**Hand-over after the visit: floor-mounted six-axis industrial robot arm**

The customer builds press-loading and palletising cells and sells them through regional dealers. They want one heavy arm for both jobs, 1,500 a year.

**Work**
- Payload 360 kg, with its centre up to 350 mm ahead of the tool face and 300 mm off its axis.
- Reach 2,826 mm, from the vertical turning axis to the wrist centre.
- It must hold the full load in any pose while a press waits.
- It works all round itself, with no blind sector.
- The wrist tilts at least 100° each way. The two rolling axes turn at least 300° each way.
- Speed at least 80°/s on the three main axes and 95°/s on the wrist axes.
- Repeatability ±0.1 mm.

**Site**
- Protection IP65: press lubricant, dust and hosing.
- The customer's cabinet stands apart and supplies 400 V three-phase drives and 24 V. The floor position has no compressed air or hydraulic supply.
- If control is lost at full speed, reach and load, the turn about the base must be caught mechanically.

**What it must fit**
- Bedplates already in the floor: eight M24 threads in four pairs. Each pair is 230 mm apart, centred on one side of a 970 mm square.
- The foot, with its sockets, stays within 1,200 × 1,200 mm.
- Tools to ISO 9409-1-200-6-M12.
- Dealers move it by fork-lift truck, with forks 180 × 60 mm set 580 mm apart between centres. Mass at most 2,700 kg.

**Service**
- Dealers' fitters must change any motor with the arm still bolted down, and find every axis's zero again without a measuring rig.

**Design reasoning**

**What 360 kg asks of each joint**

The load weighs 3.53 kN. With 290 mm from wrist centre to tool face, its centre lies 640 mm ahead of the wrist and 300 mm aside, so 707 mm away: 2.50 kN m on A4 and A5 in their worst poses. A6 sees 3.53 × 0.30 = 1.06 kN m. With the wrist turned so that the load stands straight out, it gives 3.53 × 1.73 = 6.1 kN m at the elbow, and the wrist's own weight adds about 1.7. At the shoulder the load gives 3.53 × 3.03 = 10.7 kN m; with the arm's weight I estimate 22.

Because a press may keep the arm waiting, these moments must stay within the motors' rated torque, not their peak, or rest on a brake.

**Three long links, and a motor row behind the elbow**

The reach is 500 mm from turning axis to shoulder, 1,300 mm of link arm, and an arm whose wrist centre lies 1,025 mm ahead of and 55 mm below the elbow: 500 + 1,300 + 1,026 = 2,826 mm.

The wrist motors could sit at the wrist. Three of them weigh 51 kg, and moving them 1.5 m forward from behind the elbow adds 0.75 kN m to A3, more than its margin. Their leads would also have to survive 300° of roll in lubricant spray. So the motors stand in a row behind the elbow and drive through shafts in the hollow arm. The price is eleven spur gears and three bevel pairs.

The A3 motor's shaft must cross that hollow. It passes between the A4 and A6 shafts, which is why A4 lies 55 mm below A3.

**Carrying the shoulder's 22 kN m**

Unaided, A2 would need over two and a half times the torque of the other main drives. I compare three ways to give it 15.4 kN m at full reach:

- A counterweight 0.8 m behind the shoulder would weigh 15,400 / (9.81 × 0.8) = 1,960 kg. That breaks the mass limit.
- A coil spring with the same 64 to 79 kN over 248 mm stores about 52 kJ. At 700 MPa that is some 265 kg of wire.
- A sealed oil cylinder against nitrogen needs no supply from the site.

The cylinder wins. Bore 80 and rod 40 leave 3,770 mm². Five litres of gas at 170 bar with the link arm upright become 170 × 5 / 4.07 = 209 bar with it level. That is 79 kN on a 195 mm lever, or 15.4 kN m.

A relief valve opens at 300 bar and the accumulators are rated at 330. At 330 bar the 10 mm barrel wall sees 33 × (50² + 40²) / (50² − 40²) = 150 MPa, under half of S355's yield of 355. In work the oil swings between 170 and 247 bar, which moves that stress by 35 MPa.

**Six drives from two motor sizes**

All run at up to 3,000 rpm. I take 88% efficiency behind cycloidal reducers with their own angular-contact main bearings.

| Axis | Motor, N m | Total ratio | Rated, kN m | Needed standing, kN m | Speed |
|---|---|---|---|---|---|
| A1 | 48 | 180 | 7.6 | none | 100°/s |
| A2 | 48 | 200 | 8.4 | 6.6 at full reach; 9.9 to 11 reaching back, on its brake | 90°/s |
| A3 | 48 | 200 | 8.4 | 7.8 | 90°/s |
| A4 | 20 | 150 | 2.64 | 2.5 from the load alone | 120°/s |
| A5 | 20 | 162 | 2.85 | 2.5 from the load alone | 110°/s |
| A6 | 20 | 111 | 1.95 | 1.06 | 160°/s |

A1 works only against inertia. Its peak is 150 × 0.88 × 180 = 23.8 kN m, which brings an estimated 12.7 kJ of moving arm and load up to speed in about 0.6 s.

**Gears that must not spoil the repeatability**

The spur gears are case-hardened 16MnCr5 with ground flanks and 0.1 mm of play. They sit ahead of the reducers, which divide that play by 75 or more. A5 is geared down 1.5:1 only at its last mesh, so the shafts and bevels before it carry motor torque alone. Shims set the bevels. Turning A4 also drags the A5 and A6 trains, and the controller must correct for it.

**More than one turn, and a stop that gives way once**

A fixed stop 40 mm wide and a 50 mm lug at 307 mm radius would take 17° out of the circle. Instead, the column's lug drags a stop 85 mm each way along a 58 mm bar, which allows ±185°.

Behind each ring buffer stands an 88 × 5 mm soft steel tube. It yields at π × 83 × 5 × 235 = 306 kN. I estimate that it then folds at 183 kN or more over 72 mm, taking 13.2 kJ.

**Castings, sheet and bar**

At 1,500 a year, patterns and core boxes are worthwhile, and sand casting gives hollow links with hubs, ears and stop lugs in one piece. Base, column, link arm and wrist housings are ductile iron. The arm is A356-T6 aluminium, because iron of the same shape would weigh 2.6 times as much and hang beyond the elbow. Fitting faces are milled.

The base is a box with two fork tunnels right through. Drum, connector panel and cable tray are laser-cut sheet. Shafts, pins and sleeves are turned from bar or tube, and their bearing seats in the wrist are ground.

Motors, reducers, bevels, bearings, seals, accumulators and valves are bought.

**Cables stop short of the wrist**

Two coded power plugs, a data plug and an earth stud sit at the back of the base. A 2.36 m loop rolls round the tower inside the drum. From the column a conduit runs up through the link arm and over the elbow to a clamp on the arm, and tied leads go on to the motors there. The wrist holds no electrics, so its roll isn't limited by a cable. A box on the column's tail reads all six resolvers.

**Building and servicing it**

The base gets its stop and panel first. The column comes down with the A1 reducer on it, then link arm and arm follow, each with its reducer. The wrist is built and shimmed on a bench. Wrist motors go in with their shafts attached, and a hand hole lets the fitter guide the two jointed ones onto their splines. The counterbalance slides onto its rear pin, then swings up into the link arm's ear. Cables and covers come last.

Five of the A2 reducer's sixteen case screws lie inside the column and are reached through its window.

A motor takes its brake out with it. So load and tool come off first, and for A2 and A3 a crane holds the arm. For A2 the counterbalance is then bled as well: at full reach it would lift the empty arm with 15.4 − (22 − 10.7) = 4.1 kN m.

For zeroing, each axis has a gauge cartridge whose pin finds a notch on the next link.

**Check against the brief**

- Payload held in any pose: met by calculation on A6, and with their brakes on A3, A4 and A5, and on A2 where the arm reaches back over the column. With the link arm 10° forward of upright, load and counterbalance pull the same way: 3.53 × 1.51 + 64 × 0.072 = 9.9 kN m against the motor's 8.4, and in poses near it, with the gas warm, I estimate up to 11. The brake holds 80 × 200 = 16 kN m, so the cabinet's program must close it at every such wait, which the customer is yet to be asked for. The same goes for A3, whose margin rests on an estimated wrist weight, and for A4 and A5, which also carry the hand's own weight: their brakes hold 16, 24 × 150 = 3.6 and 24 × 162 = 3.9 kN m. A4 is to be tested on its motor alone, since that weight takes most of the 0.14 kN m left.
- Reach: met, 2,826 mm.
- All round: met, 370° in total.
- Wrist travel: met, ±120° tilt and ±350° roll.
- Speeds: met, 90°/s at the slowest main axis and 110°/s at the slowest wrist axis.
- Repeatability ±0.1 mm: to be tested.
- IP65: missed inside the drum, whose turning gap is open. The backs of the 400 V and data plugs there need a closed housing with cable glands; its room beside the cable loop must be worked out. To be tested on motors, gear rooms and resolver box. The box lid has six screws, at most 142 mm apart; with four, 198 mm of its gasket would lie between two.
- Catching a runaway about the base: missed if the motor still pushes, otherwise to be tested. The 13.2 kJ is only 4% over the estimated need, which leaves out any push from the motor: up to 23.8 × 0.072 / 0.307 = 5.6 kJ more. The crush tubes need a thicker wall, and lug, bar, ears and the A1 reducer's main bearings must be recalculated for its higher force.
- Supply: met. The motors run on the cabinet's 400 V, the brakes and resolver board on its 24 V, and the gas charge needs no line from the site.
- Bedplate, forks and tool face: met. Eight 26 mm holes stand in pairs 230 mm apart on the 970 mm square. The tunnels are 205 × 66 mm, 580 mm apart. The flange has its M12 threads on a 200 mm circle round a 125 H7 recess.
- Foot: met, 1,077 × 1,050 mm over the sockets.
- Mass: met, 2,385 kg.
- Motor change and zeroing in place: provided for; to be tested with a dealer's fitter.

These weak spots stay open:

- The A2 and A3 buffers take about 0.2 kJ. At full speed A2 brings over 5.5 kJ, 4.1 of it from the load, and A3 ½ × 360 × (1.73 × 1.57)² = 1,330 J from the load alone. There the controller's limits and the brakes must stop the arm, and it is inspected after any hit. Those limits must be safety-rated, independent of the motion control, and trip earlier the faster the arm moves. At full speed and reach A2's brake alone needs over 5.5 / (16 − 6.6) = 0.59 rad, or 34°, and a fixed trip that far before the end of travel, 20° below level, would keep the link arm from lying level; the angles for each speed and load have to be worked out.
- When a crush tube folds, the drag stop also strikes the cable tray, on which the power cables lie. The tray must be cut back or raised clear of the stop's path; as drawn, tube and tray are renewed and the cables inspected.

The model below doesn't have the stronger crush tubes, the plug housing or the altered tray yet. I hold back its release for all three, and for the A2 and A3 limits.

design.py (build123d, millimetres) builds the pieces and their assembly, and ends with product, the parts list, where each made piece names the folder of its shop programs. Its other words: bodies: what moves as one, the first standing still; joins: how the copies of a body hold; joints: a tree, each at 0 in the pose drawn; loops: pins that close a linkage; couples: gears, screws, belts and cables; followers: pushed along until they touch; order: each copy with the way it comes from, and how far; show: about six seconds of the product at work; stands: false if it is held, hung or bolted down; mounted: what a wall, door or bench holds; yearly: how many are made in a year; spec: the ratings, loads, sizes and flows of such a product; drives: what moves each axis; tools: tool points with their payload; harnesses: wires and cables with their ends, holds and runs, cut to length; tolerances: datums, sizes and fits that matter, by piece. Part 1 of 5:

FILE: design.py
"""Six-axis heavy-payload robot arm: 360 kg, reach 2826 mm.

Every link has its own frame: x points forward along the link, y to the motor side, z up.
"""
import math
from bisect import bisect
from collections import defaultdict, namedtuple
from contextlib import contextmanager
from functools import cache
from itertools import accumulate

from build123d import *


# ---------------------------------------------------------------- axes
SHOULDER_X, SHOULDER_Z = 500, 1045
LINK_LENGTH, ELBOW_DROP, ARM_LENGTH, HAND_LENGTH = 1300, 55, 1025, 290
POSE = {"A1": -62, "A2": -102, "A3": 80, "A4": -8, "A5": 9, "A6": 0}
RANGE = {"A1": (-185, 185), "A2": (-130, 20), "A3": (-100, 144), "A4": (-350, 350), "A5": (-120, 120), "A6": (-350, 350)}
SPEED = {"A1": 100, "A2": 90, "A3": 90, "A4": 120, "A5": 110, "A6": 160}

# ---------------------------------------------------------------- shop sizes
STOCK = 4  # machining stock on castings
DRAFT = 2
LEAD = 0.5  # lead-in chamfer
EDGE_BREAK = 0.35  # round the machined faces of the large castings and the manifold, and on the drum's cut edges
SLIP, TIGHT = 0.04, 0.04  # off or on the shaft
SHIM, SEALING_RING = 0.5, 1.5  # a shim is picked at assembly; every plug and fitting sits on a copper ring
GAUGE_REACH, LONG_GAUGE_REACH = 26, 118  # from a zeroing cartridge's seat to the notched face of the other link
PITCH = {3: 0.5, 4: 0.7, 5: 0.8, 6: 1, 8: 1.25, 10: 1.5, 12: 1.75, 16: 2, 18: 1.5, 20: 2.5, 22: 1.5, 30: 2}
CLEAR = {3: 3.4, 4: 4.5, 5: 5.5, 6: 6.6, 8: 9, 10: 11, 12: 13.5, 16: 17.5, 20: 22, 24: 26}
HEAD = {3: (5.5, 2.5), 4: (7, 3), 5: (8.5, 4), 6: (10, 5), 8: (13, 6), 10: (16, 8), 12: (18, 10), 16: (24, 14), 20: (30, 17)}  # ISO 4762: head, key
SINK = 2.24  # ISO 10642: the head, in diameters

# ---------------------------------------------------------------- base
FOOT_R, FOOT_TOP = 530, 127
FLOOR, BASE_WALL, DECK_TOP = 20, 18, 119  # the foot is a box: floor, tunnel walls and deck
PAD_REACH, PAD_WIDTH, PAD_TOP = 525, 320, 35
BOLT_REACH, BOLT_SPREAD = 485, 115
POCKET_Y, POCKET_W, POCKET_Z, POCKET_H = 290, 205, 68, 66
DRUM_R, DRUM_T, DRUM_TOP = 450, 3, 572
DRUM_SCREW_Z, DRUM_SCREWS = 141, (0, 150, 210)
INLET_W, INLET_TOP, PANEL_Z, PANEL_H, PANEL_T = 148, 395, 255, 260, 4  # connector housing
# A1 turns more than once round: a lug under the column drags a stop along a bar until it meets a buffer. Behind each buffer a tube yields at 306 kN and folds
# at 183 kN or more over 72 mm: 13.2 kJ at least, against 12.7 of robot, rotor and rated load at full speed and reach. A folded tube is renewed
STOP_BAR_R, STOP_BAR_Z, STOP_BAR_D, STOP_EAR_W, STOP_EAR_L = 305, 413, 58, 40, 98
STOP_EAR_Z, STOP_WING_Z = (338, 458), (368, 448)
DRAG_D, DRAG_W, DRAG_HUB, DRAG_TRAVEL, RING_BUFFER_W = 150, 40, 80, 85, 10
CRUSH_D, CRUSH_WALL, CRUSH_L = 88, 5, 105
STOP_LUG_R, STOP_LUG_W, STOP_LUG_ROOT, STOP_LUG_Z = 307, 50, 150, 463
# The upper run of the cable loop wraps round an apron under the column, and glides over the stop on a tray with a ramp at each end.
# No more than 0.9 m of it hangs free
APRON_Z, APRON_T, APRON_ARC = 494, 10, (-95, 130)
TRAY_R, TRAY_ARC, TRAY_Z, TRAY_T, TRAY_LIFT = (364, 440), (106, 228), 476, 5, 20
RAMP_L, RAMP_ANGLE, RAMP_R = 45, 20, 8

# ---------------------------------------------------------------- column
PLATE_R, PLATE_Z, PLATE_TOP = 459, 578, 600
COLUMN_WALL, CHEEK_Y, CHEEK_BACK, CHEEK_R = 18, -105, -70, 305
A1_MOTOR_Z, A2_MOTOR_Y, WELL_R = 755, -35, 146
PIVOT_X, PIVOT_Z, PIVOT_FACE = -430, 875, -296
# round the column: the edge of its flat side (x, z), its crest (x, y, z), the rim of its window (x, z)
COLUMN_RIBS = [
    ((756, 1045), (746, 178, 1045), (690, 1045)), ((710, 1192), (701, 172, 1186), (645, 1165)), ((588, 1286), (584, 170, 1276), (550, 1222)),
    ((412, 1286), (417, 176, 1273), (430, 1210)), ((170, 1175), (215, 196, 1168), (320, 1135)), ((-80, 1035), (-30, 215, 1020), (250, 1040)),
    ((-260, 830), (-175, 218, 825), (222, 970)), ((-345, 600), (-280, 215, 620), (225, 915)), ((-310, 440), (-250, 290, 470), (255, 877)),
    ((-60, 400), (-70, 370, 430), (310, 853)), ((190, 460), (110, 340, 500), (380, 843)), ((350, 595), (250, 262, 612), (460, 848)),
    ((500, 715), (450, 218, 730), (545, 872)), ((646, 835), (636, 194, 846), (620, 915)), ((729, 930), (719, 186, 936), (670, 975))]
WINDOW_Y, WINDOW_LEAN, WINDOW_RIM = 201, (0.06, 0.09), ((-45, 0), (-17, 0), (25, 50))  # the rim is bevelled: depth, and how much wider
TAIL_ROWS = [(-512, 794, 954, -30, 130, 3.5, 70), (-414, 782, 955, -56, 130, 3.5, 70), (-380, 690, 955, -96, 130, 3.7, 70), (-330, 540, 955, -140, 130, 4, 70),
             (-220, 500, 960, -195, 130, 4, 70), (-110, 500, 990, -200, 128, 4, 70), (-20, 500, 1020, -180, 125, 4, 70)]
# At speed the controller's limits and the brakes stop A2 and A3. Their buffers take 0.2 kJ: an overrun at 17 and 38 degrees a second, well over teaching speed
A2_BUFFERS, A2_BUFFER_R, OVERRUN = (-15, 129), 332, 3  # seats of the buffers; degrees from the range's end to the buffer

# ---------------------------------------------------------------- link arm; rows: x, front, back, inner side, outer side, fullness, parting
LINK_WALL, LINK_PARTING = 17, 375
LINK_ROWS = [(x, *sizes, LINK_PARTING) for x, *sizes in [
    (-305, -305, 305, 170, 420, (2.6, 6)), (60, -292, 276, 172, 428, (2.6, 5.5)), (160, -248, 232, 180, 436, (3, 4.5)),
    (300, -212, 200, 193, 444, (3.4, 3.6)), (500, -186, 176, 202, 447, (3.6, 3.3)), (800, -172, 162, 208, 447, (3.6, 3.2)),
    (1050, -178, 168, 217, 443, (3.6, 3.4)), (1240, -199, 196, 229, 436, (3.4, 5)), (1503, -203, 203, 230, 430, (3.4, 6))]]
EAR_ROWS = [(x, *sizes, LINK_PARTING - 3) for x, *sizes in [
    (-93, 127, 283, 262, 433, 6), (40, 70, 268, 262, 433, 6), (130, 10, 226, 262, 430, 5), (260, 0, 180, 262, 420, 4), (420, 0, 130, 262, 400, 3)]]
EAR_X, EAR_Z, EAR_FACE, BALANCER_Y = -15, 205, -425, -330
HUB_R, HUB_FACE, HUB_FLOOR, TOP_FLOOR, TOP_OPENING = 296, -155, -278, -270, 174
LINK_PADS, LINK_PAD_Y = (235, 1010), -432

# ---------------------------------------------------------------- arm
ARM_WALL, ARM_REAR, ARM_SEAM, ARM_FRONT, ARM_R = 17, -365, 500, 598, 155
ARM_ROWS = [(ARM_REAR - STOCK, -244, 244, -88, 88, 7, 0), (-315, -235, 242, -96, 96, 5.5, 0), (-160, -197, 210, -104, 104, 4.2, 0),
            (0, -174, 198, -112, 114, 4, 0), (130, -166, 196, -116, 128, 3.5, 0), (260, -161, 182, -140, 146, 2.7, 0),
            (400, -156, 160, -151, 152, 2.15, 0), (ARM_SEAM + 10, -152, 152, -152, 152, 2, 0)]
A3_MOTOR_Y, WRIST_MOTOR_PITCH = 110, 160
A3_BUFFERS, A3_BUFFER_R = (-6, 77), 266

# ---------------------------------------------------------------- wrist
FORK_REAR, FORK_FACE, FORK_INSIDE = -385, 190, 146
FORK_ROWS = [(FORK_REAR - STOCK, -120, 120, -120, 120, 2, 0), (-368, -128, 128, -128, 128, 2, 0), (-330, -136, 138, -136, 136, 2.1, 0),
             (-250, -140, 160, -138, 138, 2.7, 0), (-150, -130, 187, -146, 146, 4, 0), (-50, -40, 196, -150, 150, 5, 0), (150, 20, 197, -150, 150, 5, 0)]
CASE_INSIDE, CASE_FLOOR, CASE_RIM, COVER_TOP = 116, 134, 160, 214  # gear case in the fork's cheek, from the middle
CASE_REAR, CASE_R, CASE_CORNER, CASE_LAND = -376, 100, 70, 21
NOSE_R, BARREL_R, HAND_SIDE = 118, 148, 111
# The inside of the wrist. A5 is geared down only at its last mesh, so up to there all carries the motor's 20 N m, 60 at peak
MODULE, GEAR_W, IDLER_W, IDLER_HUB, IDLER_LIP = 2, 20, 23, 27, 2
A4_PINION_TEETH, A4_WHEEL_TEETH, A5_ROOT_TEETH, SMALL_TEETH, LARGE_TEETH = 25, 50, 33, 40, 60
STATION, SIDE_RATIO = MODULE * (SMALL_TEETH + LARGE_TEETH) // 2, LARGE_TEETH / SMALL_TEETH
INPUT_OFFSET = {"A4": MODULE * (A4_PINION_TEETH + A4_WHEEL_TEETH) / 2, "A5": -MODULE * A5_ROOT_TEETH}
ROOT_RATIO = {"A4": A4_WHEEL_TEETH / A4_PINION_TEETH, "A5": 1}
MITRE_MODULE, MITRE_TEETH, MITRE_FACE, MITRE_FRONT, MITRE_BACK = 2.5, 26, 12, 26, 50
SHAFT_D, HUB_D, JOURNAL_D, TUBE_D, TUBE_BORE, HOLLOW_D, TUBE_SEAL = 20, 24, 25, 35, 26, 50, (42, 56)
SLEEVE_D, TRUNNION_D, SLEEVE_FLANGE, SLEEVE_SCREW_R, SLEEVE_END = 70, 75, 99, 44, 140
IDLER_FLANGE, IDLER_SPIGOT, IDLER_SPIGOT_L, IDLER_SCREW_R = 70, 40, 10, 28
BEARINGS = {"6002": (15, 32, 9), "6004": (20, 42, 12), "6205": (25, 52, 15), "6007": (35, 62, 14), "6207": (35, 72, 17), "6015": (75, 115, 20),
            "3204": (20, 47, 20.6), "3205": (25, 52, 20.6), "NUP205": (25, 52, 15), "NNF5010": (50, 80, 40)}
HOUSING = {number: outside - (0.028 if outside > 100 else 0.014) for number, (_, outside, _) in BEARINGS.items()}  # the middles of N7 and M7
WIDTH = {number: width for number, (_, _, width) in BEARINGS.items()}
SPACER, TRAIN_GAP = 8, 6
LONG_SPACER = SPACER + GEAR_W + TRAIN_GAP
IDLER_SPACER = GEAR_W + TRAIN_GAP + IDLER_LIP - WIDTH["3205"]
INNER_TRAIN, OUTER_TRAIN = SLEEVE_END + SPACER, SLEEVE_END + LONG_SPACER
ROOT_R, ROOT_ROOM, ROOT_FLOOR, ROOT_REAR, ROOT_SCREW_R, ROOT_PLUG_X, STUB_END = 124, 106, 482, 400, 117, 519, 352

# ---------------------------------------------------------------- bought drives
# Reducer: z runs from the output face to the input side. A screw ring is (radius, count, thread, first angle). Sizes
Reducer = namedtuple("Reducer", "length body flange near far carrier journal deep case_ring carrier_rings ratio kg")
REDUCER = {
    "A1": Reducer(160, 230, 300, 80, 125, 195, 180, 136, (278, 20, 16, 9), [(140, 24, 16, 7.5)], 180, 205),
    "A2": Reducer(160, 230, 300, 80, 125, 195, 180, 136, (281, 22, 20, 3), [(160, 18, 16, 0)], 200, 205),
    "A3": Reducer(150, 190, 235, 37, 67, 165, 140, 140, (215, 20, 16, 0), [(143, 28, 12, 0)], 200, 122),
    "A4": Reducer(110, 126, 155, 37, 47, 108, 95, 92, (144, 20, 10, 0), [(82, 16, 10, 11.25)], 75, 33),
    "A5": Reducer(95, 126, 148, 22, 40, 120, 95, 88, (137, 24, 8, 7.5), [(106, 24, 10, 0), *((83, 3, 10, 67.5 + 15 * k) for k in range(4))], 108, 31),
    "A6": Reducer(88, 96, 118, 25, 43, 92, 70, 82, (107, 16, 8, 11.25), [(78, 12, 10, 15)], 111, 17)}
OIL_WAYS = {"A1": [(70, -152)], "A2": [(-50, -75), (-50, 75)]}  # through these carriers, each to a plug in the link
A2_INNER_SCREWS = (258, 5, 138, 7.5)  # radius, count, first angle, step: the arc that a straight driver reaches through the column's window
# Servo motor: z runs from the flange face to the rear. Flanges to IEC 60072; splined shaft ends
Motor = namedtuple("Motor", "side length pilot circle screw shaft stub rotor rated peak brake kg")
MAIN_MOTOR = Motor(192, 325, 180, 215, 12, 32, 58, 96, 48, 150, 80, 41)
WRIST_MOTOR = Motor(155, 222, 130, 165, 10, 20, 46, 80, 20, 60, 24, 17)
MOTOR_FLANGE, SOCKET_SPREAD, SOCKET_RISE, SOCKET_BACK = 16, 24, 24, 62
EFFICIENCY = 0.88

# ---------------------------------------------------------------- counterbalance; z runs from the rear pivot toward the link arm
BARREL_D, BORE_D, ROD_D, PIN_D, EYE_BORE, EYE_BEARING_W = 100, 80, 40, 50, 80, 40
CAP_Z, BARREL_Z, PISTON_Z, MANIFOLD_Z, BARREL_END, GALLERY_Z, GLAND_NOSE, GLAND_Z, GLAND_END = 92, 110, 126, 465, 497, 505, 512, 545, 577
GLAND_D, BUSH_D, BUSH_L, ROD_SEAL_W, WIPER_W, GUIDE_RING_W, GUIDE_RING_D = 84, 50, 40, 11, 7, 10, 77
ROD_EYE_SHANK, ACCUMULATOR_OFFSET, MANIFOLD_REACH, MANIFOLD_W, PORT_OFFSET = 94, 138, 176, 70, 105
STUD, RELIEF, PISTON_L, GLAND_FLANGE = 36, 5, 50, 15  # the M30 ends of rod and cap
ROD_SHOULDER = PISTON_Z + 2 + STUD
GLAND_GROOVE_D, ROD_GROOVE_D, BACK_UP_W = GLAND_D - 4.8, 36, 1.4  # each O-ring under oil pressure has a back-up ring on its dry side
GLAND_BACK_UP, ROD_BACK_UP = GLAND_Z - 14, ROD_SHOULDER + 3.3
# Charged to 170 bar upright, with 5 l of gas, it gives A2 15.4 kN m at full reach against 22 kN m of weight and rated load. A quick full stroke brings 247 bar,
# or 272 with the gas 30 K warmer. The relief valve opens at 300 and holds all within the accumulators' rating
RELIEF_BAR, MOST_BAR = 300, 330

# ---------------------------------------------------------------- cable hardware
CONDUIT_D, LOOP_D, CLAMP_NECK, CLAMP_SPREAD, CLAMP_FOOT = 56, 68, 18, 48, 12
TIE_MOUNT_H, GROMMET_WALL, ENTRY_D, LEAD_PORT_D = 14, 11, 50, 70
BOX_X, BOX_Y, BOX_Z, BOX_W, BOX_H, BOX_DEPTH = -416, -150, 690, 220, 160, 84

# ---------------------------------------------------------------- frames
X, Y, Z = Vector(1, 0, 0), Vector(0, 1, 0), Vector(0, 0, 1)
HERE, FLIP = Location(), Rot(180, 0, 0)


def facing(origin, way, across=None):
    """A frame whose z points that way."""
    return Plane(origin, x_dir=across or (Y if abs(way.X) > 0.99 else X), z_dir=way).location


def up(at, z):
    return at * Pos(0, 0, z)


def way_of(at, local=Z):
    return (at * Pos(local)).position - at.position


def ring(at, radius, count, first=0):
    return [at * Rot(0, 0, first + 360 * k / count) * Pos(radius, 0, 0) for k in range(count)]


def screw_ring(at, spec):
    radius, count, _, first = spec
    return ring(at, radius, count, first)


def corners(at, width, height):
    return [at * Pos(i * width / 2, j * height / 2) for i in (-1, 1) for j in (-1, 1)]


def polar(radius, degrees):
    return radius * math.cos(math.radians(degrees)), radius * math.sin(math.radians(degrees))


ON_BASE = Rot(0, 0, POSE["A1"])
ON_COLUMN = Pos(SHOULDER_X, 0, SHOULDER_Z) * Rot(0, POSE["A2"], 0)
ON_LINK = Pos(LINK_LENGTH, 0, 0) * Rot(0, POSE["A3"], 0) * Pos(0, 0, -ELBOW_DROP)
COLUMN = Rot(0, 0, 180)
BASE = COLUMN * ON_BASE.inverse()
LINK = COLUMN * ON_COLUMN
ARM = LINK * ON_LINK
FORK = ARM * Pos(ARM_LENGTH, 0, 0) * Rot(POSE["A4"], 0, 0)
HAND = FORK * Rot(0, POSE["A5"], 0)
TOOL = HAND * Rot(POSE["A6"], 0, 0)

# each reducer's output face: in the frame of the link that holds its case, and of the one that holds its carrier
A1_FACE, A2_FACE, A3_FACE = PLATE_Z - REDUCER["A1"].far, CHEEK_Y - REDUCER["A2"].far, -232
A4_FACE, A5_FACE, A6_FACE = ARM_FRONT + REDUCER["A4"].far, 140, 240
CASE_AT = {"A1": facing((0, 0, A1_FACE), Z), "A2": facing((SHOULDER_X, A2_FACE, SHOULDER_Z), Y), "A3": facing((0, A3_FACE, ELBOW_DROP), Y),
           "A4": facing((A4_FACE, 0, 0), -X), "A5": facing((0, A5_FACE, 0), -Y), "A6": facing((A6_FACE, 0, 0), -X)}
CARRIER_AT = {**CASE_AT, "A2": facing((0, A2_FACE, 0), Y), "A3": facing((LINK_LENGTH, A3_FACE, 0), Y), "A4": facing((A4_FACE - ARM_LENGTH, 0, 0), -X)}
SIDE = Plane.XZ  # the side view: x, z, and depth toward the link arm's side


# ================================================================ features
CUT = Mode.SUBTRACT
# Machined features. Each frame lies on the finished face, with z pointing out of the metal.
Seat = namedtuple("Seat", "at d depth clear lead", defaults=(0, 2 * STOCK, 0))  # a round face or bore, kept clear so far above
Hole = namedtuple("Hole", "at d depth kind lead", defaults=("drill", 0))  # drill, tap, ream, bore, flat (a counterbore), or back (a face behind a bore)


def polygon(points):
    return Face(Wire.make_polygon(points))


def half_section(points):
    return polygon([(r, 0, z) for r, z in points])


def turn(points, at=HERE, mode=Mode.ADD):
    """Revolves an outline of (radius, z) about the frame's z."""
    revolve(at * half_section(points), Axis(at.position, way_of(at)), mode=mode)


def flowing(points, at=HERE, mode=Mode.ADD, reach=18):
    """The same for a cast face: each gentle bend of the outline is filleted so far along its two sides."""
    face = half_section(points)
    for a, b, c in zip(points, points[1:], points[2:]):
        before, after = Vector(b) - Vector(a), Vector(c) - Vector(b)
        if 3 < (bend := before.get_angle(after)) < 70:
            radius = min(reach, 0.45 * before.length, 0.45 * after.length) / math.tan(math.radians(bend / 2))
            face = face.fillet_2d(math.floor(radius), [face.vertices().sort_by_distance((b[0], 0, b[1]))[0]])
    revolve(at * face, Axis(at.position, way_of(at)), mode=mode)


def disc(radius, z0, z1, at=HERE, mode=Mode.ADD, bore=0):
    turn([(bore, z0), (radius, z0), (radius, z1), (bore, z1)], at, mode)


def boss(at, radius, height):
    """A drafted boss under a face that is machined."""
    turn([(0, STOCK), (radius, STOCK), (radius + (height + STOCK) * math.tan(math.radians(2 * DRAFT)), -height), (0, -height)], at)


def slab(face, z0, z1, at=HERE, mode=Mode.ADD, taper=0):
    extrude(up(at, z0) * face, abs(z1 - z0), dir=way_of(at) * math.copysign(1, z1 - z0), taper=taper, mode=mode)


def rounded_outline(points, radius):
    face = polygon(points)
    return face.fillet_2d(radius, face.vertices())


def oblong(width, height, radius):
    return rounded_outline([(-width / 2, -height / 2), (width / 2, -height / 2), (width / 2, height / 2), (-width / 2, height / 2)], radius)


def hexagon(flats):
    return polygon([polar(flats / math.sqrt(3), 60 * k) for k in range(6)])


def drill_depth(hole):
    return hole.depth + {"tap": 3 * PITCH.get(hole.d, 0), "ream": 3}.get(hole.kind, 0)


def drill_point(d):
    """Carbide drills have a 140 degree point; insert drills, over 25, leave a flat floor."""
    return d / 2 * math.tan(math.radians(20)) if d <= 25 else 0


def cut_outline(cut):
    r = cut.d / 2
    mouth = [(r, -cut.lead), (r + cut.lead + 0.2, 0.2), (r, 0.2)] if cut.lead else []
    if isinstance(cut, Seat):
        return [(0, -cut.depth), (r, -cut.depth), *mouth, (r, cut.clear), (0, cut.clear)]
    if cut.kind in ("flat", "bore", "back"):
        return [(0, -cut.depth), (r, -cut.depth), *mouth, (r, 1), (0, 1)]
    core, deep = r - {"tap": PITCH.get(cut.d, 0) / 2, "ream": 0.15}.get(cut.kind, 0), drill_depth(cut)
    step = [(core, -deep), (core, -cut.depth)] if core < r else []
    return [(0, -deep - drill_point(2 * core)), *step, (r, -cut.depth), *mouth, (r, 1), (0, 1)]


def machine(cuts):
    """Takes the seats out of the piece one by one, then each kind of hole."""
    tool = lambda cut: cut.at * Solid.revolve(half_section(cut_outline(cut)), 360, Axis.Z)
    for seat in (c for c in cuts if isinstance(c, Seat)):
        add(tool(seat), mode=CUT, clean=False)
    for kind in ("back", "flat", "bore", "drill", "tap", "ream"):
        if holes := [tool(c) for c in cuts if isinstance(c, Hole) and c.kind == kind]:
            add(holes, mode=CUT, clean=False)


def bore(at, d, depth):
    return Seat(at, d, depth, lead=2 * LEAD)


def tapped(places, thread, depth):
    return [Hole(at, thread, depth, "tap") for at in places]


def drilled(places, thread, depth):
    return [Hole(at, CLEAR[thread], depth + 1) for at in places]


def countersunk(holes):
    return [hole._replace(lead=LEAD) for hole in holes]


def motor_screws(at, motor):
    return ring(at, motor.circle / 2, 4, 45)


def motor_seat(at, motor, depth):
    return [bore(at, motor.pilot, depth), *tapped(motor_screws(at, motor), motor.screw, 22)]


def clamp_screws(at):
    return [at * Pos(0, side * CLAMP_SPREAD) for side in (-1, 1)]


def clamp_pad(at, height):
    slab(oblong(44, 2 * CLAMP_SPREAD + 34, 16), -height, STOCK, at, taper=DRAFT)


def clamp_seat(at):
    return [Seat(at, 2 * CLAMP_SPREAD + 42, clear=40), *tapped(clamp_screws(at), 8, 15)]


def tie_seat(at):
    return [Seat(at, 40), *tapped([at], 5, 11)]


def plug_seat(at, through, face=44):
    return [Seat(at, face), Hole(at, 18, 14, "tap"), Hole(at, 10, through)]


def gauge_seat(at, through, face=40):
    """The cartridge's pin passes right through its lug."""
    return [Seat(at, face, clear=22), Hole(at, 10, 13, "tap"), Hole(at, 10 - PITCH[10], through + 1)]


def notch(at):
    """The cone into which a cartridge's pin drops at the axis's zeroing angle."""
    return Hole(at, 6, 0.5)


# ================================================================ sculpted bodies
def section(x, y0, y1, z0, z1, n, mid, slope):
    """The outline across x: y0 to y1 wide at height mid, z0 to z1 high, of fullness n (above, below), leaning in from mid by the draft."""
    y, half, edges = (y0 + y1) / 2, (y1 - y0) / 2, []
    for high, power in zip((z1 - mid, z0 - mid), n):
        lean = min(slope * abs(high), 0.6 * half)
        turns = [k * math.pi / 400 for k in range(401)]
        rise = [abs(math.sin(t)) ** (2 / power) if 0 < k < 400 else 0 for k, t in enumerate(turns)]
        fine = [complex(y + (half - lean * r) * math.copysign(abs(math.cos(t)) ** (2 / power), math.cos(t)), mid + high * r) for t, r in zip(turns, rise)]
        run = [0, *accumulate(abs(b - a) for a, b in zip(fine, fine[1:]))]
        spots = [(bisect(run, s := run[-1] * k / 12) - 1, s) for k in range(1, 12)]
        points = [fine[0], *(fine[i] + (fine[i + 1] - fine[i]) * ((s - run[i]) / (run[i + 1] - run[i])) for i, s in spots), fine[-1]]
        ways = [Vector(0, -lean, way * high).normalized() * (run[-1] / 12) for way in (1, -1)]
        edges.append(Edge.make_spline([Vector(x, p.real, p.imag) for p in points], ways, parameters=list(range(13)), scale=False))
    return Wire(edges)


def barrel_end(row, depth, about):
    """Rows that close an end as a dome, or as a barrel about y or z."""
    x, y0, y1, z0, z1, n, mid = row
    y, rows = (y0 + y1) / 2, []
    for f in (0.12, 0.2, 0.3, 0.4, 0.5, 0.6, 0.7, 0.8, 0.87, 0.93, 0.97, 0.99, 1):
        fy, fz = {"dome": (f, f), "y": (1, f), "z": (f, 1 - (1 - f) ** 4 * 1.3)}[about]
        rows.append((x + depth * (1 - math.sqrt(1 - f * f)), y + (y0 - y) * fy, y + (y1 - y) * fy, mid + (z0 - mid) * fz, mid + (z1 - mid) * fz, n, mid))
    return rows


def even(rows):
    """Rows at even steps, on curves that pass through the given ones without overshoot."""
    flat = [(*r[:5], *(r[5] if isinstance(r[5], tuple) else (r[5], r[5])), r[6]) for r in rows]
    steps = [math.hypot(b[0] - a[0], max(abs(v - u) for u, v in zip(a[1:5], b[1:5]))) for a, b in zip(flat, flat[1:])]
    rates = [[(v - u) / h for u, v in zip(a, b)] for a, b, h in zip(flat, flat[1:], steps)]
    slopes = [rates[0], *([2 * p * q / (p + q) if p * q > 0 else 0 for p, q in zip(a, b)] for a, b in zip(rates, rates[1:])), rates[-1]]
    out, count = [], min(max(round(sum(steps) / 35), 16), 40)
    for i in range(count):
        s, k = i * sum(steps) / (count - 1), 0
        while k < len(steps) - 1 and s > steps[k]:
            s, k = s - steps[k], k + 1
        t, h = s / steps[k], steps[k]
        r = [(1 + 2 * t) * (1 - t) ** 2 * a + t * (1 - t) ** 2 * h * p + t * t * (3 - 2 * t) * b + t * t * (t - 1) * h * q
             for a, b, p, q in zip(flat[k], flat[k + 1], slopes[k], slopes[k + 1])]
        out.append((*r[:5], (r[5], r[6]), r[7]))
    return out


def sculpted(rows, wall=0, start=None, end=None, at=Plane.XY):
    """A smooth solid along x through rows (x, y0, y1, z0, z1, fullness, parting); with a wall, the room inside it."""
    beside = lambda rows, k: (rows[max(k - 1, 0)], rows[min(k + 1, len(rows) - 1)])
    slope = lambda a, b, i: (b[i] - a[i]) / (b[0] - a[0])
    rows = [(r[0], *(r[i] + wall * math.hypot(1, slope(*beside(rows, k), i)) * (1 if i % 2 else -1) for i in range(1, 5)), *r[5:]) for k, r in enumerate(rows)]
    if start:
        rows = barrel_end((rows[0][0] + wall, *rows[0][1:]), start[0] - wall, start[1]) + rows[1:]
    if end:
        rows = rows[:-1] + barrel_end((rows[-1][0] - wall, *rows[-1][1:]), wall - end[0], end[1])[::-1]
    rows = even(rows)
    steep = [min(math.hypot(1, max(abs(slope(*beside(rows, k), i)) for i in (1, 2))), 4) for k in range(len(rows))]
    return Solid.make_loft([at * section(*r, math.tan(math.radians(DRAFT)) * s) for r, s in zip(rows, steep)])


def window_point(x, z):
    return Vector(x, WINDOW_Y + WINDOW_LEAN[0] * (SHOULDER_X - x) + WINDOW_LEAN[1] * (SHOULDER_Z - z), z)


def column_loop(points):
    """A smooth closed curve through one point of each rib."""
    pairs = zip(COLUMN_RIBS, COLUMN_RIBS[1:] + COLUMN_RIBS[:1])
    steps = [0, *accumulate((math.dist(a[0], b[0]) + math.dist(a[2], b[2])) / 300 for a, b in pairs)]
    points = [*points, points[0]]
    way = lambda k: (points[k + 1] - points[k - 1]) / (steps[k + 1] - steps[k - 1]) if k % 15 else (points[1] - points[-2]) / (steps[1] + steps[-1] - steps[-2])
    return Wire([Edge.make_spline(points[a:b + 1], [way(a), way(b)], parameters=steps[a:b + 1], scale=False) for a, b in ((0, 4), (4, 9), (9, 15))])


def column_shell(wall=0):
    """The column's hood: a drafted band, a rounded crest, and the face that runs in to the window."""
    ribs = []
    for k, ((x, z), crest, rim) in enumerate(COLUMN_RIBS):
        (x0, z0), (x1, z1) = COLUMN_RIBS[k - 1][0], COLUMN_RIBS[(k + 1) % len(COLUMN_RIBS)][0]
        inward = Vector(z0 - z1, 0, x1 - x0).normalized() * wall
        edge, crest = Vector(x, CHEEK_Y + wall, z) + inward, Vector(crest) + inward - Y * wall
        rim = window_point(*rim) * 0.8 + window_point(450, 1020) * 0.2 - Y * wall
        a, b = crest + (edge - crest).normalized() * (48 - wall), crest + (rim - crest).normalized() * (40 - wall)
        ribs.append([edge, *(a * (1 - t) ** 2 + crest * (2 * t * (1 - t)) + b * t ** 2 for t in (0, 0.5, 1)), rim])
    loops = [column_loop(points) for points in zip(*ribs)]
    bands = [face for part in (loops[:2], loops[1:4], loops[3:]) for face in Shell.make_loft(part).faces()]
    return Solid(Shell([Face(loops[0]), *bands, Face(loops[-1])])).fix()


# ================================================================ base frame
FLOOR_BOLTS = [Rot(0, 0, 90 * k) * Pos(BOLT_REACH, side * BOLT_SPREAD, PAD_TOP - 1) for k in range(4) for side in (-1, 1)]
DRUM_POSTS = [Rot(0, 0, a) * facing((DRUM_R - DRUM_T - 0.3, 0, DRUM_SCREW_Z), X) for a in DRUM_SCREWS]
PANEL = facing((-PAD_REACH + 6, 0, PANEL_Z), -X, -Y)
PANEL_SCREWS = corners(PANEL, INLET_W - 26, PANEL_H - 30)
BASE_CLAMP = Rot(0, 0, 108) * facing((376, 0, DECK_TOP + 10), Z, -Y)
BASE_DRAINS = [Pos(*polar(330, a), DECK_TOP) for a in (-45, 45)]  # they drain the drum into the tunnels
PAD_HOLES = ring(HERE, BOLT_REACH + 15, 4)  # for the bedplate's pins; they also hold the piece on the mill
TOWER_TOP = 40
FEED_RIBS, FEED_RIB_W = (50, 130, 230, 310), 50  # inside the tower: through them its head feeds the heavy ring at its foot as the iron freezes
A1_DRAIN = facing((OIL_WAYS["A1"][0][0], -228, A1_FACE - TOWER_TOP / 2), -Y)  # behind the front drum shell
GAUGE_R = 478
POST = Pos(-GAUGE_R, 0, INLET_TOP + 2)
STOP_BAR = facing((-STOP_BAR_R, 0, STOP_BAR_Z), Y)
STOP_EAR = DRAG_TRAVEL + DRAG_HUB / 2 + RING_BUFFER_W + CRUSH_L
STOP_BAR_END = STOP_EAR + STOP_EAR_W
TRAY_FEET = [Pos(k * 9 - STOP_BAR_R, side * (STOP_EAR + 22 + k * 9), TRAY_Z - TRAY_LIFT) for side in (-1, 1) for k in (-1, 1)]


@cache
def base_casting():
    top, under, roof = A1_FACE + 6 + STOCK, A1_FACE - TOWER_TOP, POCKET_Z + POCKET_H / 2
    with BuildPart() as recess:  # over each pair of floor bolts
        slab(oblong(170, PAD_WIDTH - 34, 20), PAD_TOP, FOOT_TOP + 5, Pos(DRUM_R + 22, 0), taper=-DRAFT)
        turn([(0, 0), (DRUM_R + 18, 0), (DRUM_R + 12, FOOT_TOP + 6), (0, FOOT_TOP + 6)], Rot(0, 0, 180), CUT)
        fillet([edge for edge in recess.edges() if abs((edge % 0.5).Z) > 0.9 and edge.center().X < DRUM_R], 28)
    with BuildPart() as between:  # open below, beside the tunnels
        disc(230, -10, DECK_TOP + 1)
        disc(DRUM_R - 4, -10, roof, bore=256)
        for y in (-POCKET_Y, POCKET_Y):
            slab(oblong(2 * FOOT_R, POCKET_W + 2 * BASE_WALL, 10), -20, FOOT_TOP, Pos(0, y), CUT)
    with BuildPart() as tunnels:  # two fork-lift tunnels run right through, at the full size of their mouths
        for y in (-POCKET_Y, POCKET_Y):
            slab(oblong(2 * FOOT_R, POCKET_W + 2, 10), FLOOR, roof + 1, Pos(0, y))
        disc(DRUM_R - 4, 0, FOOT_TOP, mode=Mode.INTERSECT)
        for y in (-POCKET_Y, POCKET_Y):
            slab(oblong(POCKET_W, POCKET_H, 14), -FOOT_R, FOOT_R, facing((0, y, POCKET_Z), X))
    with BuildPart() as part:
        for side in (-1, 1):  # wings and ears of the A1 stop
            wing = [(-150, 60), (-224, 60), (-224, 205), (-246, STOP_EAR), (-335, STOP_EAR), (-335, STOP_BAR_END), (-236, 318), (-160, 306), (30, 208)]
            slab(rounded_outline([(x, side * y) for x, y in wing], 12), *STOP_WING_Z)
            slab(oblong(STOP_EAR_L, STOP_EAR_Z[1] - STOP_EAR_Z[0], 24), side * STOP_EAR, side * (STOP_BAR_END + STOCK), facing((-STOP_BAR_R, 0, sum(STOP_EAR_Z) / 2), Y))
        disc(DRUM_R - 9, 0, PLATE_Z, mode=Mode.INTERSECT, bore=216)
        # flared foot, and the tower that carries the A1 reducer
        flowing([(0, -STOCK), (FOOT_R + 1, -STOCK), (FOOT_R, 20), (FOOT_R - 6, 28), (508, 46), (484, 84), (466, FOOT_TOP - 4), (461, FOOT_TOP),
                 (DRUM_R + 4, FOOT_TOP), (DRUM_R + 3, DECK_TOP), (284, DECK_TOP), (264, DECK_TOP + 8), (254, DECK_TOP + 30), (222, top),
                 (102, top), (100, under - STOCK), (150, under - STOCK), (151, under), (186, under), (202, under - 16), (232, DECK_TOP + 16), (232, DECK_TOP), (0, DECK_TOP)])
        add([between.part, tunnels.part], mode=CUT)
        rib = polygon([(218, DECK_TOP - 6), (240, DECK_TOP - 6), (210, under + 4), (184, under + 4)])
        for a in FEED_RIBS:
            slab(rib, -FEED_RIB_W / 2, FEED_RIB_W / 2, Rot(0, 0, a) * SIDE.location)
        for k in range(4):
            side = Rot(0, 0, 90 * k)
            add(side * recess.part, mode=CUT)
            slab(oblong(40, PAD_WIDTH - 40, 4), -10, FOOT_TOP, side * Pos(PAD_REACH + 16, 0), CUT)
            slab(oblong(66, PAD_WIDTH, 12), -STOCK, PAD_TOP, side * Pos(PAD_REACH - 33, 0), taper=DRAFT)
        for a in DRUM_SCREWS:
            slab(oblong(18, 36, 6), DECK_TOP - 2, DRUM_SCREW_Z + 14, Rot(0, 0, a) * Pos(DRUM_R - 15, 0), taper=1)
        for at in DRUM_POSTS:
            disc(10, -14, 0, at)
        # housing for the connector panel
        slab(oblong(INLET_W, INLET_TOP - roof - 4, 14), -96, STOCK, PANEL * Pos(0, (INLET_TOP + roof + 4) / 2 - PANEL_Z))
        slab(oblong(INLET_W - 50, PANEL_H - 24, 20), -110, 2 * STOCK, PANEL, CUT)
        boss(POST, 20, 48)
        boss(A1_DRAIN, 19, 28)
        clamp_pad(up(BASE_CLAMP, -STOCK), 8)
    return part.part


def base_cuts():
    top, under = CARRIER_AT["A1"], up(CARRIER_AT["A1"], -TOWER_TOP) * FLIP
    way, = OIL_WAYS["A1"]
    ears = [up(STOP_BAR * end, STOP_BAR_END) for end in (HERE, FLIP)]
    return [Seat(FLIP, 2 * FOOT_R + 40), Seat(under, 306), Seat(up(top, 6), 460), bore(up(top, 6), 2 * REDUCER["A1"].carrier, 6),
            *drilled(screw_ring(top, REDUCER["A1"].carrier_rings[0]), 16, TOWER_TOP), *tapped(clamp_screws(BASE_CLAMP), 8, 15),
            *[Hole(up(at, 3), 46, 3, "flat") for at in FLOOR_BOLTS], *[Hole(up(at, 1 - PAD_TOP) * FLIP, CLEAR[24], PAD_TOP + 1, "flat") for at in FLOOR_BOLTS],
            *drilled([at * FLIP for at in PAD_HOLES], 8, PAD_TOP), *drilled(BASE_DRAINS, 8, BASE_WALL),
            Seat(POST, 48), Hole(POST, 20, 12, "bore"), Hole(POST, 16, 34, "tap"),
            Hole(top * Pos(*way), 10, TOWER_TOP / 2), *plug_seat(A1_DRAIN, way[1] - A1_DRAIN.position.Y),
            Seat(PANEL, 400, clear=24), *tapped(PANEL_SCREWS, 6, 14), *tapped(DRUM_POSTS, 8, 24),
            *[Hole(up(at, 2), 18, 2, "flat") for at in TRAY_FEET], *tapped(TRAY_FEET, 5, 14),
            *[cut for at in ears for cut in (Seat(at, STOP_BAR_D + 10, clear=60), bore(at, STOP_BAR_D, STOP_EAR_W + 1))]]


def base_milled():
    with BuildPart() as part:
        add(base_casting())
        machine(base_cuts())
    return part.part


def make_base_frame():
    with BuildPart() as part:
        add(base_milled())
        sole = part.faces().group_by(Axis.Z)[0].sort_by(SortBy.AREA)[-1]
        chamfer(sole.outer_wire().edges(), EDGE_BREAK)
    return part.part


# ================================================================ rotating column
SHOULDER = facing((SHOULDER_X, 0, SHOULDER_Z), -Y)
A1_MOTOR = facing((0, 0, A1_MOTOR_Z), Z, -Y)
A2_MOTOR = facing((SHOULDER_X, A2_MOTOR_Y, SHOULDER_Z), Y, -X)
PIVOT = facing((PIVOT_X, PIVOT_FACE, PIVOT_Z), -Y)
BOX = facing((BOX_X, BOX_Y, BOX_Z), -X, -Y)
BOX_SCREWS = corners(BOX, 110, 100)
PLATE_CLAMP = facing((10, -392, PLATE_TOP + 6), Z)
LOOP_CLAMP = Rot(0, 0, 170) * facing((380, 0, PLATE_Z), -Z, Y)
RISER_ANGLE, RISER_R = 226, 395
LEAD_PORT = facing((205, CHEEK_Y + COLUMN_WALL - GROMMET_WALL, 745), -Y)  # the A2 motor's leads enter the hood here
COLUMN_TIE = facing((-95, -232, 662), Z, Vector(*polar(1, 25)))
COLUMN_EARTH = facing((-325, -190, PLATE_TOP + 5), Z)  # on the solid plate beside the harness slot
A1_GAUGE = Rot(0, 0, 152) * Pos(GAUGE_R, 0, PLATE_Z + GAUGE_REACH)  # over the base's post at A1 = 28
COLUMN_PLUGS = [facing((110, -165, 690), Z), facing((SHOULDER_X - 84, A2_MOTOR_Y, SHOULDER_Z - 164), Y)]  # A1 filler, A2 drain
BUFFER_H, PIVOT_SEAT = 34, 110
A2_GAUGE_R = 324
A2_NOTCH = SHOULDER * Rot(0, 0, -11) * Pos(A2_GAUGE_R, 0, 154)  # under the link's cartridge at A2 = -115
NAME_PAD, TAIL_PAD, TAIL_PAD_H = [(205, 680), (195, 760), (-70, 815), (-130, 738)], facing((-350, -90, 946), Y), 34
# Two threads on the tail and two on the plate take a dress pack; a screw in the cheek's forces the A2 reducer off
COLUMN_THREADS = [*tapped([Pos(TAIL_PAD.position) * Pos(side * 55, 40, TAIL_PAD_H / 2) for side in (-1, 1)], 8, 12),
                  *tapped([Pos(*polar(405, angle), PLATE_TOP) for angle in (67, 77)], 8, 11),
                  *tapped([SHOULDER * Pos(*polar(268, 70), -CHEEK_Y)], 12, CHEEK_BACK - CHEEK_Y + 4)]
HOOD_COVE = ((PLATE_TOP - 2, 34), (PLATE_TOP + 10, 11), (PLATE_TOP + 42, -4))  # the blend from plate to hood: height, and how far it stands out


def buffer_seats(hub, radius, depth, angles):
    """The two ends of a stop rib, each facing away from it."""
    return [hub * Rot(0, 0, a) * facing((radius, 0, depth), Y * side) for a, side in zip(angles, (-1, 1))]


A2_BUFFER_SEATS = buffer_seats(SHOULDER, A2_BUFFER_R, 128, A2_BUFFERS)


def a2_case_screws(at):
    """Those outside the hood and those inside it; none stands under its wall or behind its face."""
    radius, count, first, pitch = A2_INNER_SCREWS
    places = screw_ring(at, REDUCER["A2"].case_ring)
    return [places[k] for k in range(-7, 4)], [at * Rot(0, 0, first + k * pitch) * Pos(radius, 0) for k in range(count)]


CHEEK_SCREWS, HOOD_SCREWS = a2_case_screws(up(CASE_AT["A2"], CHEEK_BACK - 1 - A2_FACE))


def cove_outline(hood, z, out):
    """A smooth line so far outside the hood at that height, from its flat side round to where the dome takes over."""
    hits = [hood.find_intersection_points(Axis((0, -20, z), Vector(*polar(1, angle))))[-1] for angle in range(-12, 121, 6)]
    points = [point + Vector(normal.X, normal.Y).normalized() * out for point, normal in hits]
    points[0] = Vector(points[0].X, CHEEK_Y + 3, z)
    return Wire([Edge.make_spline(points, parameters=list(range(len(points)))), Edge.make_line(points[-1], points[0])])


def window_outline(y, wider):
    rim = [Vector(rib[2]) for rib in COLUMN_RIBS]
    steps = [0, *accumulate((b - a).length for a, b in zip(rim, rim[1:] + rim))]
    rim = [p + (after - before).cross(Z).normalized() * wider for before, p, after in zip(rim[-1:] + rim, rim, rim[1:] + rim)]
    return Wire([Edge.make_spline([window_point(p.X, p.Y) + Y * y for p in rim], periodic=True, parameters=steps)])

@cache
def column_casting():
    front, back = A2_BUFFERS
    hood = column_shell()
    with BuildPart() as well:  # wall round the A1 motor
        add(column_shell(COLUMN_WALL / 2))
        disc(WELL_R + 16, 740, 1300, mode=Mode.INTERSECT, bore=WELL_R - 6)
        slab(oblong(120, 150, 24), 60, 220, facing((0, 0, 862), Vector(*polar(1, 14)), Vector(*polar(1, 104))), CUT)
    with BuildPart() as name_pad:
        add(Pos(0, 4, 0) * hood)
        slab(rounded_outline(NAME_PAD, 16), -205, -320, SIDE.location, Mode.INTERSECT, DRAFT)
    with BuildPart() as part:
        add([hood, name_pad.part])
        add(Solid.make_loft([cove_outline(hood, *level) for level in HOOD_COVE]))
        add(sculpted(TAIL_ROWS, start=(80, "z"), at=SIDE))
        slab(oblong(160, TAIL_PAD_H, 6), 0, 110, TAIL_PAD, taper=1)
        add(column_shell(COLUMN_WALL), mode=CUT)
        slab(rounded_outline([(-300, 610), (-150, 610), (-150, 925), (-350, 925), (-350, 740)], 24), -70, 86, SIDE.location, CUT)
        slab(rounded_outline([(-322, 30), (-300, 124), (-225, 164), (-130, 168), (-130, 30)], 20), 620, 880, mode=CUT)
        add(Solid.make_loft([window_outline(*level) for level in WINDOW_RIM], ruled=True), mode=CUT)
        add(well.part)
        split(bisect_by=Plane.XY.offset(PLATE_TOP - 6))
        turn([(0, PLATE_Z), (236, PLATE_Z), (236, 638), (160, 655), (150, 716), (135, 730), (0, 730)], mode=CUT)
        # round plate over the drum, and the dome over the A1 reducer; it is cored well into its corner, so that the motor's pad freezes sound
        flowing([(226, PLATE_Z - STOCK), (300, PLATE_Z - STOCK), (301, PLATE_Z + 1), (PLATE_R, PLATE_Z + 1), (PLATE_R, PLATE_TOP - 7), (PLATE_R - 7, PLATE_TOP),
                 (372, PLATE_TOP), (345, 606), (322, 622), (300, 640),
                 (180, 668), (WELL_R + 22, 684), (WELL_R + 21, A1_MOTOR_Z + STOCK), (50, A1_MOTOR_Z + STOCK), (50, 720), (129, 720),
                 (139, 710), (140, 660), (156, 645), (214, 632), (226, 618)])
        disc(WELL_R, A1_MOTOR_Z + STOCK, 1320, mode=CUT)
        slab(oblong(210, 120, 20), A1_MOTOR_Z + STOCK, 1320, Pos(0, -120), CUT)
        # cheek with its screw flange, the wall that carries the A2 motor, and two stop lugs
        turn([(226, -CHEEK_Y + STOCK), (CHEEK_R, -CHEEK_Y + STOCK), (CHEEK_R, -CHEEK_BACK + 4), (CHEEK_R - 4, -CHEEK_BACK), (248, -CHEEK_BACK),
              (244, -A2_MOTOR_Y + 6), (136, -A2_MOTOR_Y + 6), (134, -A2_MOTOR_Y - STOCK), (50, -A2_MOTOR_Y - STOCK), (50, 72), (226, 72)], SHOULDER)
        for at in HOOD_SCREWS:
            disc(19, 1.5, 40, at, CUT)
        for angle, side in ((front, 1), (back, -1)):
            at = SHOULDER * Rot(0, 0, angle)
            lug = polygon([(300, 0), (360, 0), (360, 36 * side), *(polar(300, a * side) for a in (40, 30, 20, 10))])
            slab(lug.fillet_2d(40, [lug.vertices().sort_by_distance((360, 36 * side))[0]]), 75, 104, at)
            slab(rounded_outline([(310, 12 * side), (348, 12 * side), (348, 33 * side), (294, 100 * side)], 5), 72, 82, at, CUT, 15)
            slab(polygon([(310, 0), (358, 0), (358, 24 * side), polar(312, 18 * side)]), 100, 150, at)
        # pivot boss of the counterbalance on its web
        turn([(0, STOCK), (62, STOCK), (76, -150), (74, -290), (0, -290)], PIVOT)
        slab(oblong(180, 250, 12), -32, -6, BOX * Pos(-10, 28))
        for at in BOX_SCREWS:
            boss(at, 12, 8)
        turn([(0, 10), (31, 10), (31, -PIVOT_SEAT - STOCK), (45, -PIVOT_SEAT - STOCK), (50, -440), (0, -440)], PIVOT, CUT)
        clamp_pad(PLATE_CLAMP, 10)
        slab(oblong(44, 130, 16), -36, -10, LOOP_CLAMP)
        slab(oblong(44, 2 * CLAMP_SPREAD + 24, 16), -6, STOCK - 1, LOOP_CLAMP)
        slab(oblong(74, 190, 36), PLATE_Z - 10, 640, Rot(0, 0, RISER_ANGLE) * Pos(RISER_R, 0), CUT)  # the harness rises here
        slab(oblong(66, 36, 14), -22, STOCK, A1_GAUGE * Pos(-15, 0))
        boss(COLUMN_PLUGS[0], 19, 36)
        boss(COLUMN_PLUGS[1], 19, 8)
        boss(COLUMN_TIE, 18, 22)
        boss(COLUMN_EARTH, 14, 8)
        boss(A2_NOTCH, 11, 6)
        lug = [(STOP_LUG_W / 2, STOP_LUG_Z), (STOP_LUG_W / 2, STOP_LUG_Z + 30), (STOP_LUG_ROOT / 2, PLATE_Z + 3)]  # of the A1 stop
        slab(polygon(lug + [(-y, z) for y, z in lug[::-1]]), STOP_LUG_R, STOP_LUG_R + STOP_LUG_W, Plane.YZ.location)
        r = STOP_LUG_R + STOP_LUG_W + 3
        apron = half_section([(r - APRON_T, APRON_Z), (r, APRON_Z), (r + 6, PLATE_Z + 3), (r - APRON_T, PLATE_Z + 3)])
        revolve(Rot(0, 0, APRON_ARC[0]) * apron, Axis.Z, APRON_ARC[1] - APRON_ARC[0])
    return part.part


def column_cuts():
    a1, a2 = REDUCER["A1"], REDUCER["A2"]
    under, cheek = up(CASE_AT["A1"], a1.far) * FLIP, up(CASE_AT["A2"], a2.far) * FLIP
    from_cheek = [up(at, CHEEK_Y - at.position.Y) * FLIP for at in CHEEK_SCREWS + HOOD_SCREWS]
    return [Seat(under, 2 * a1.flange + 6), bore(under, 2 * a1.body, 39), *tapped(screw_ring(under, a1.case_ring), 16, 28), *clamp_seat(LOOP_CLAMP),
            Seat(cheek, 2 * CHEEK_R + 4), bore(cheek, 2 * a2.body, 37), *drilled(from_cheek, 20, CHEEK_BACK - CHEEK_Y),
            Seat(PIVOT, 134), bore(PIVOT, 70, PIVOT_SEAT + STOCK + 1), Hole(up(PIVOT, -PIVOT_SEAT - 1), 82, 7, "back"), Seat(A2_NOTCH, 32), notch(A2_NOTCH),
            Seat(A2_MOTOR, 274), *motor_seat(A2_MOTOR, MAIN_MOTOR, 12), *[Hole(up(at, 1) * FLIP, 32, 2, "back") for at in CHEEK_SCREWS + HOOD_SCREWS],
            Seat(A1_MOTOR, 262), *motor_seat(A1_MOTOR, MAIN_MOTOR, 12), *clamp_seat(PLATE_CLAMP), *gauge_seat(A1_GAUGE, 22),
            *plug_seat(COLUMN_PLUGS[0], 60), *plug_seat(COLUMN_PLUGS[1], 36), *tie_seat(COLUMN_TIE), Seat(COLUMN_EARTH, 34), *tapped([COLUMN_EARTH], 8, 18),
            Seat(LEAD_PORT, LEAD_PORT_D + 16, clear=9), Seat(LEAD_PORT, LEAD_PORT_D, GROMMET_WALL + 1),
            *[Seat(at, 34) for at in BOX_SCREWS], *tapped(BOX_SCREWS, 6, 14), *tapped(A2_BUFFER_SEATS, 8, 15), *COLUMN_THREADS]


def make_rotating_column():
    with BuildPart() as part:
        add(column_casting())
        machine(column_cuts())
    return part.part


# ================================================================ link arm
HUB, TOP_HUB = facing((0, 0, 0), -Y), facing((LINK_LENGTH, 0, 0), -Y)
EAR = facing((EAR_X, EAR_FACE, EAR_Z), -Y)
EAR_SCREWS = ring(EAR, 46, 6)
LOWER_CLAMP, UPPER_CLAMP = LINK_CLAMPS = [facing((x, LINK_PAD_Y + 22, 0), Y) for x in LINK_PADS]
LINK_CAP = facing((900, -208, -45), Y)
A2_GAUGE = HUB * Rot(0, 0, -126) * Pos(A2_GAUGE_R, 0, LONG_GAUGE_REACH - A2_NOTCH.position.Y)
TOP_LUG = TOP_HUB * Pos(226, 0, 262)  # tapped for a dress pack
A3_GAUGE_R, A3_NOTCH_Y = 258, -150
A3_NOTCH = TOP_HUB * Rot(0, 0, 193.5) * Pos(A3_GAUGE_R, 0, -A3_NOTCH_Y) * FLIP  # under the arm's cartridge at A3 = 63
HUB_PLUGS = [facing((x, HUB_FLOOR + 1, -z), -Y) for x, z in OIL_WAYS["A2"]]  # with the link arm level, the upper one fills A2 and sets its level


def stop_angle(seat_angle, radius, side):
    """Where a buffer's face stands."""
    return seat_angle + side * math.degrees(math.atan(BUFFER_H / (radius - 20)))


@cache
def link_casting():
    ends = dict(start=(303, "z"), end=(202, "z"), at=SIDE)
    with BuildPart() as part:
        add(sculpted(LINK_ROWS, **ends))
        add(sculpted(EAR_ROWS, start=(78, "z"), at=SIDE))
        room = [(x, z0, min(z1, 160 if x < 100 else 222), *rest) for x, z0, z1, *rest in [(-250, -296, *LINK_ROWS[0][2:]), *LINK_ROWS[1:-1]]]
        add(sculpted(room, LINK_WALL, start=(240, "z"), at=SIDE), mode=CUT)
        # both ends are scooped open on the outer side
        with BuildPart(mode=CUT):
            with BuildSketch():
                with BuildLine():
                    scoop = Spline((62, -470), (48, -400), (0, -332), (-90, -298), (-330, -287))
                    Polyline(scoop @ 1, (-330, -470), scoop @ 0)
                make_face()
            extrude(amount=330, both=True)
            with BuildSketch(SIDE.offset(270)):
                with BuildLine():
                    edge = Spline((70, -60), (30, 55), (-30, 118), (-84, 160), (-100, 215), (-60, 290))
                    Polyline(edge @ 1, (-60, 340), (70, 340), edge @ 0)
                make_face()
            extrude(amount=210, mode=CUT)
        with BuildSketch():
            with BuildLine():
                scoop = Spline((1080, -452), (1200, -420), (1350, -358), (1520, -290))
                Polyline(scoop @ 1, (1520, -452), scoop @ 0)
            make_face()
        extrude(amount=230, both=True, mode=CUT)
        # hubs
        turn([(0, -HUB_FACE - STOCK), (HUB_R - 4, -HUB_FACE - STOCK), (HUB_R - 1, 240), (HUB_R - 4, -HUB_FLOOR), (0, -HUB_FLOOR)], HUB)
        flowing([(0, 256), (124, 256), (136, 246), (138, 226), (191, 226), (191, 220), (205, 220), (207, 246),
                 (215, 254), (225, 254), (231, 246), (233, 150), (0, 150)], HUB, CUT)
        turn([(0, 222), (190, 222), (193, -TOP_FLOOR + STOCK), (0, -TOP_FLOOR + STOCK)], TOP_HUB)
        turn([(0, 252), (108, 252), (118, 244), (120, 200), (0, 200)], TOP_HUB, CUT)
        turn([(0, -TOP_FLOOR + STOCK), (TOP_OPENING - 6, -TOP_FLOOR + STOCK), (TOP_OPENING + 2, 460), (0, 460)], TOP_HUB, CUT)
        # slot in which the counterbalance's rod eye swings
        slab(rounded_outline([(-260, 70), (48, 132), (80, 200), (230, 330), (-260, 330)], 30), 296, 366, SIDE.location, CUT)
        boss(up(EAR, EAR_FACE - BALANCER_Y - 20), 28, 20)
        disc(22, EAR_FACE - BALANCER_Y - 66, 20, EAR, CUT)
        # flute and pads of the outer face
        for z in (-21, 21):
            add(sculpted([(290, z / 6 - 3, z / 6 + 3, 446, 456, 2, 451), (450, z - 21, z + 21, 439, 463, 2, 451), (620, z * 1.2 - 27, z * 1.2 + 27, 437, 465, 2, 451),
                          (800, z - 21, z + 21, 439, 463, 2, 451), (960, z / 6 - 3, z / 6 + 3, 447, 456, 2, 451)], at=SIDE), mode=CUT)
        for at in LINK_CLAMPS:
            slab(oblong(64, 150, 8), 22, 52, at * FLIP, CUT, -15)
            slab(oblong(96, 170, 16), -20, 0, at)
        boss(LINK_CAP, 36, 14)
        disc(19, -45, 10, LINK_CAP, CUT)
        slab(oblong(66, 34, 14), 5 - LONG_GAUGE_REACH, STOCK, A2_GAUGE * Pos(-16, 0))
        slab(oblong(60, 34, 14), -26, STOCK, TOP_LUG * Pos(-13, 0))
        for way in OIL_WAYS["A2"]:
            boss(CARRIER_AT["A2"] * Pos(*way), 17, 28)
        # stop lugs
        first = stop_angle(A2_BUFFERS[0], A2_BUFFER_R, -1) + RANGE["A2"][0] - OVERRUN
        last = stop_angle(A2_BUFFERS[1], A2_BUFFER_R, 1) + RANGE["A2"][1] + OVERRUN
        for a, b in ((first, first - 8), (last, last + 8)):
            slab(polygon([polar(310, a), polar(346, a), polar(334, b), polar(310, b)]), 113, 170, HUB)
            slab(polygon([polar(280, a), polar(346, a), polar(334, b), polar(280, 3 * b - 2 * a)]), 160, 190, HUB)
        first = stop_angle(A3_BUFFERS[0], A3_BUFFER_R, -1) - RANGE["A3"][1] - OVERRUN
        last = stop_angle(A3_BUFFERS[1], A3_BUFFER_R, 1) - RANGE["A3"][0] + OVERRUN
        slab(polygon([polar(244, first), polar(300, first), polar(300, last), polar(244, last)]), 240, -A3_NOTCH_Y - STOCK, TOP_HUB, taper=DRAFT)
        # the rib beside it stands just outside the buffers' sweep
        loft([TOP_HUB * Rot(0, 0, 174) * Pos(298 + thick / 2, 0, z) * oblong(thick, long, 6) for z, thick, long in ((232, 30, 110), (172, 14, 60))])
    return part.part


def link_cuts():
    a2, a3 = REDUCER["A2"], REDUCER["A3"]
    low, top = CARRIER_AT["A2"], CARRIER_AT["A3"]
    rim, inner = up(low, HUB_FACE - A2_FACE), up(EAR, EAR_FACE - BALANCER_Y - 20)
    return [Seat(rim, 2 * HUB_R + 8), Seat(rim, 2 * a2.body + 12, HUB_FACE - A2_FACE - 6), bore(up(low, 6), 2 * a2.carrier, 6),
            *tapped(screw_ring(low, a2.carrier_rings[0]), 16, 27),
            Seat(up(top, 6), 2 * a3.flange + 6, clear=14), bore(up(top, 6), 2 * a3.carrier, 6), *drilled(screw_ring(top, a3.carrier_rings[0]), 12, 42),
            Seat(LINK_CAP, 80), bore(LINK_CAP, 46, 36),
            *[Hole(up(at * FLIP, A3_FACE - TOP_FLOOR + STOCK), 22, STOCK, "flat") for at in screw_ring(top, a3.carrier_rings[0])],
            Seat(EAR, 156, clear=14), bore(EAR, 62, BALANCER_Y - EAR_FACE + 20), Hole(inner, PIN_D, 45, "bore"), *tapped(EAR_SCREWS, 8, 18),
            *[cut for at in LINK_CLAMPS for cut in drilled(clamp_screws(up(at * FLIP, 22)), 8, 22)],
            *[cut for at in HUB_PLUGS for cut in plug_seat(at, A2_FACE - HUB_FLOOR, 32)], Seat(TOP_LUG, 40, clear=22), *tapped([TOP_LUG], 10, 12),
            *gauge_seat(A2_GAUGE, 60), Hole(up(A2_GAUGE, 5 - LONG_GAUGE_REACH) * FLIP, 10 - PITCH[10], 60), Seat(A3_NOTCH * Pos(14, 0), 84), notch(A3_NOTCH)]


def make_link_arm():
    with BuildPart() as part:
        add(link_casting())
        machine(link_cuts())
    return part.part


# ================================================================ arm
ELBOW = facing((0, 0, ELBOW_DROP), -Y)
A3_MOTOR = facing((0, A3_MOTOR_Y, ELBOW_DROP), Y, -X)
WRIST_MOTORS = {axis: facing((ARM_REAR, 0, k * WRIST_MOTOR_PITCH), -X) for axis, k in (("A4", 1), ("A5", -1), ("A6", 0))}
ARM_CAP = facing((278, 146, 0), Y)
ARM_PLUG = facing((312, 136, -104), Y)  # it drains the dry hollow, and shows a leak of the shaft seals
ARM_THREAD = facing((306, 120, 122), Y)  # for a dress pack
A3_PLUG_Y, A3_WAY_R = -70, 157
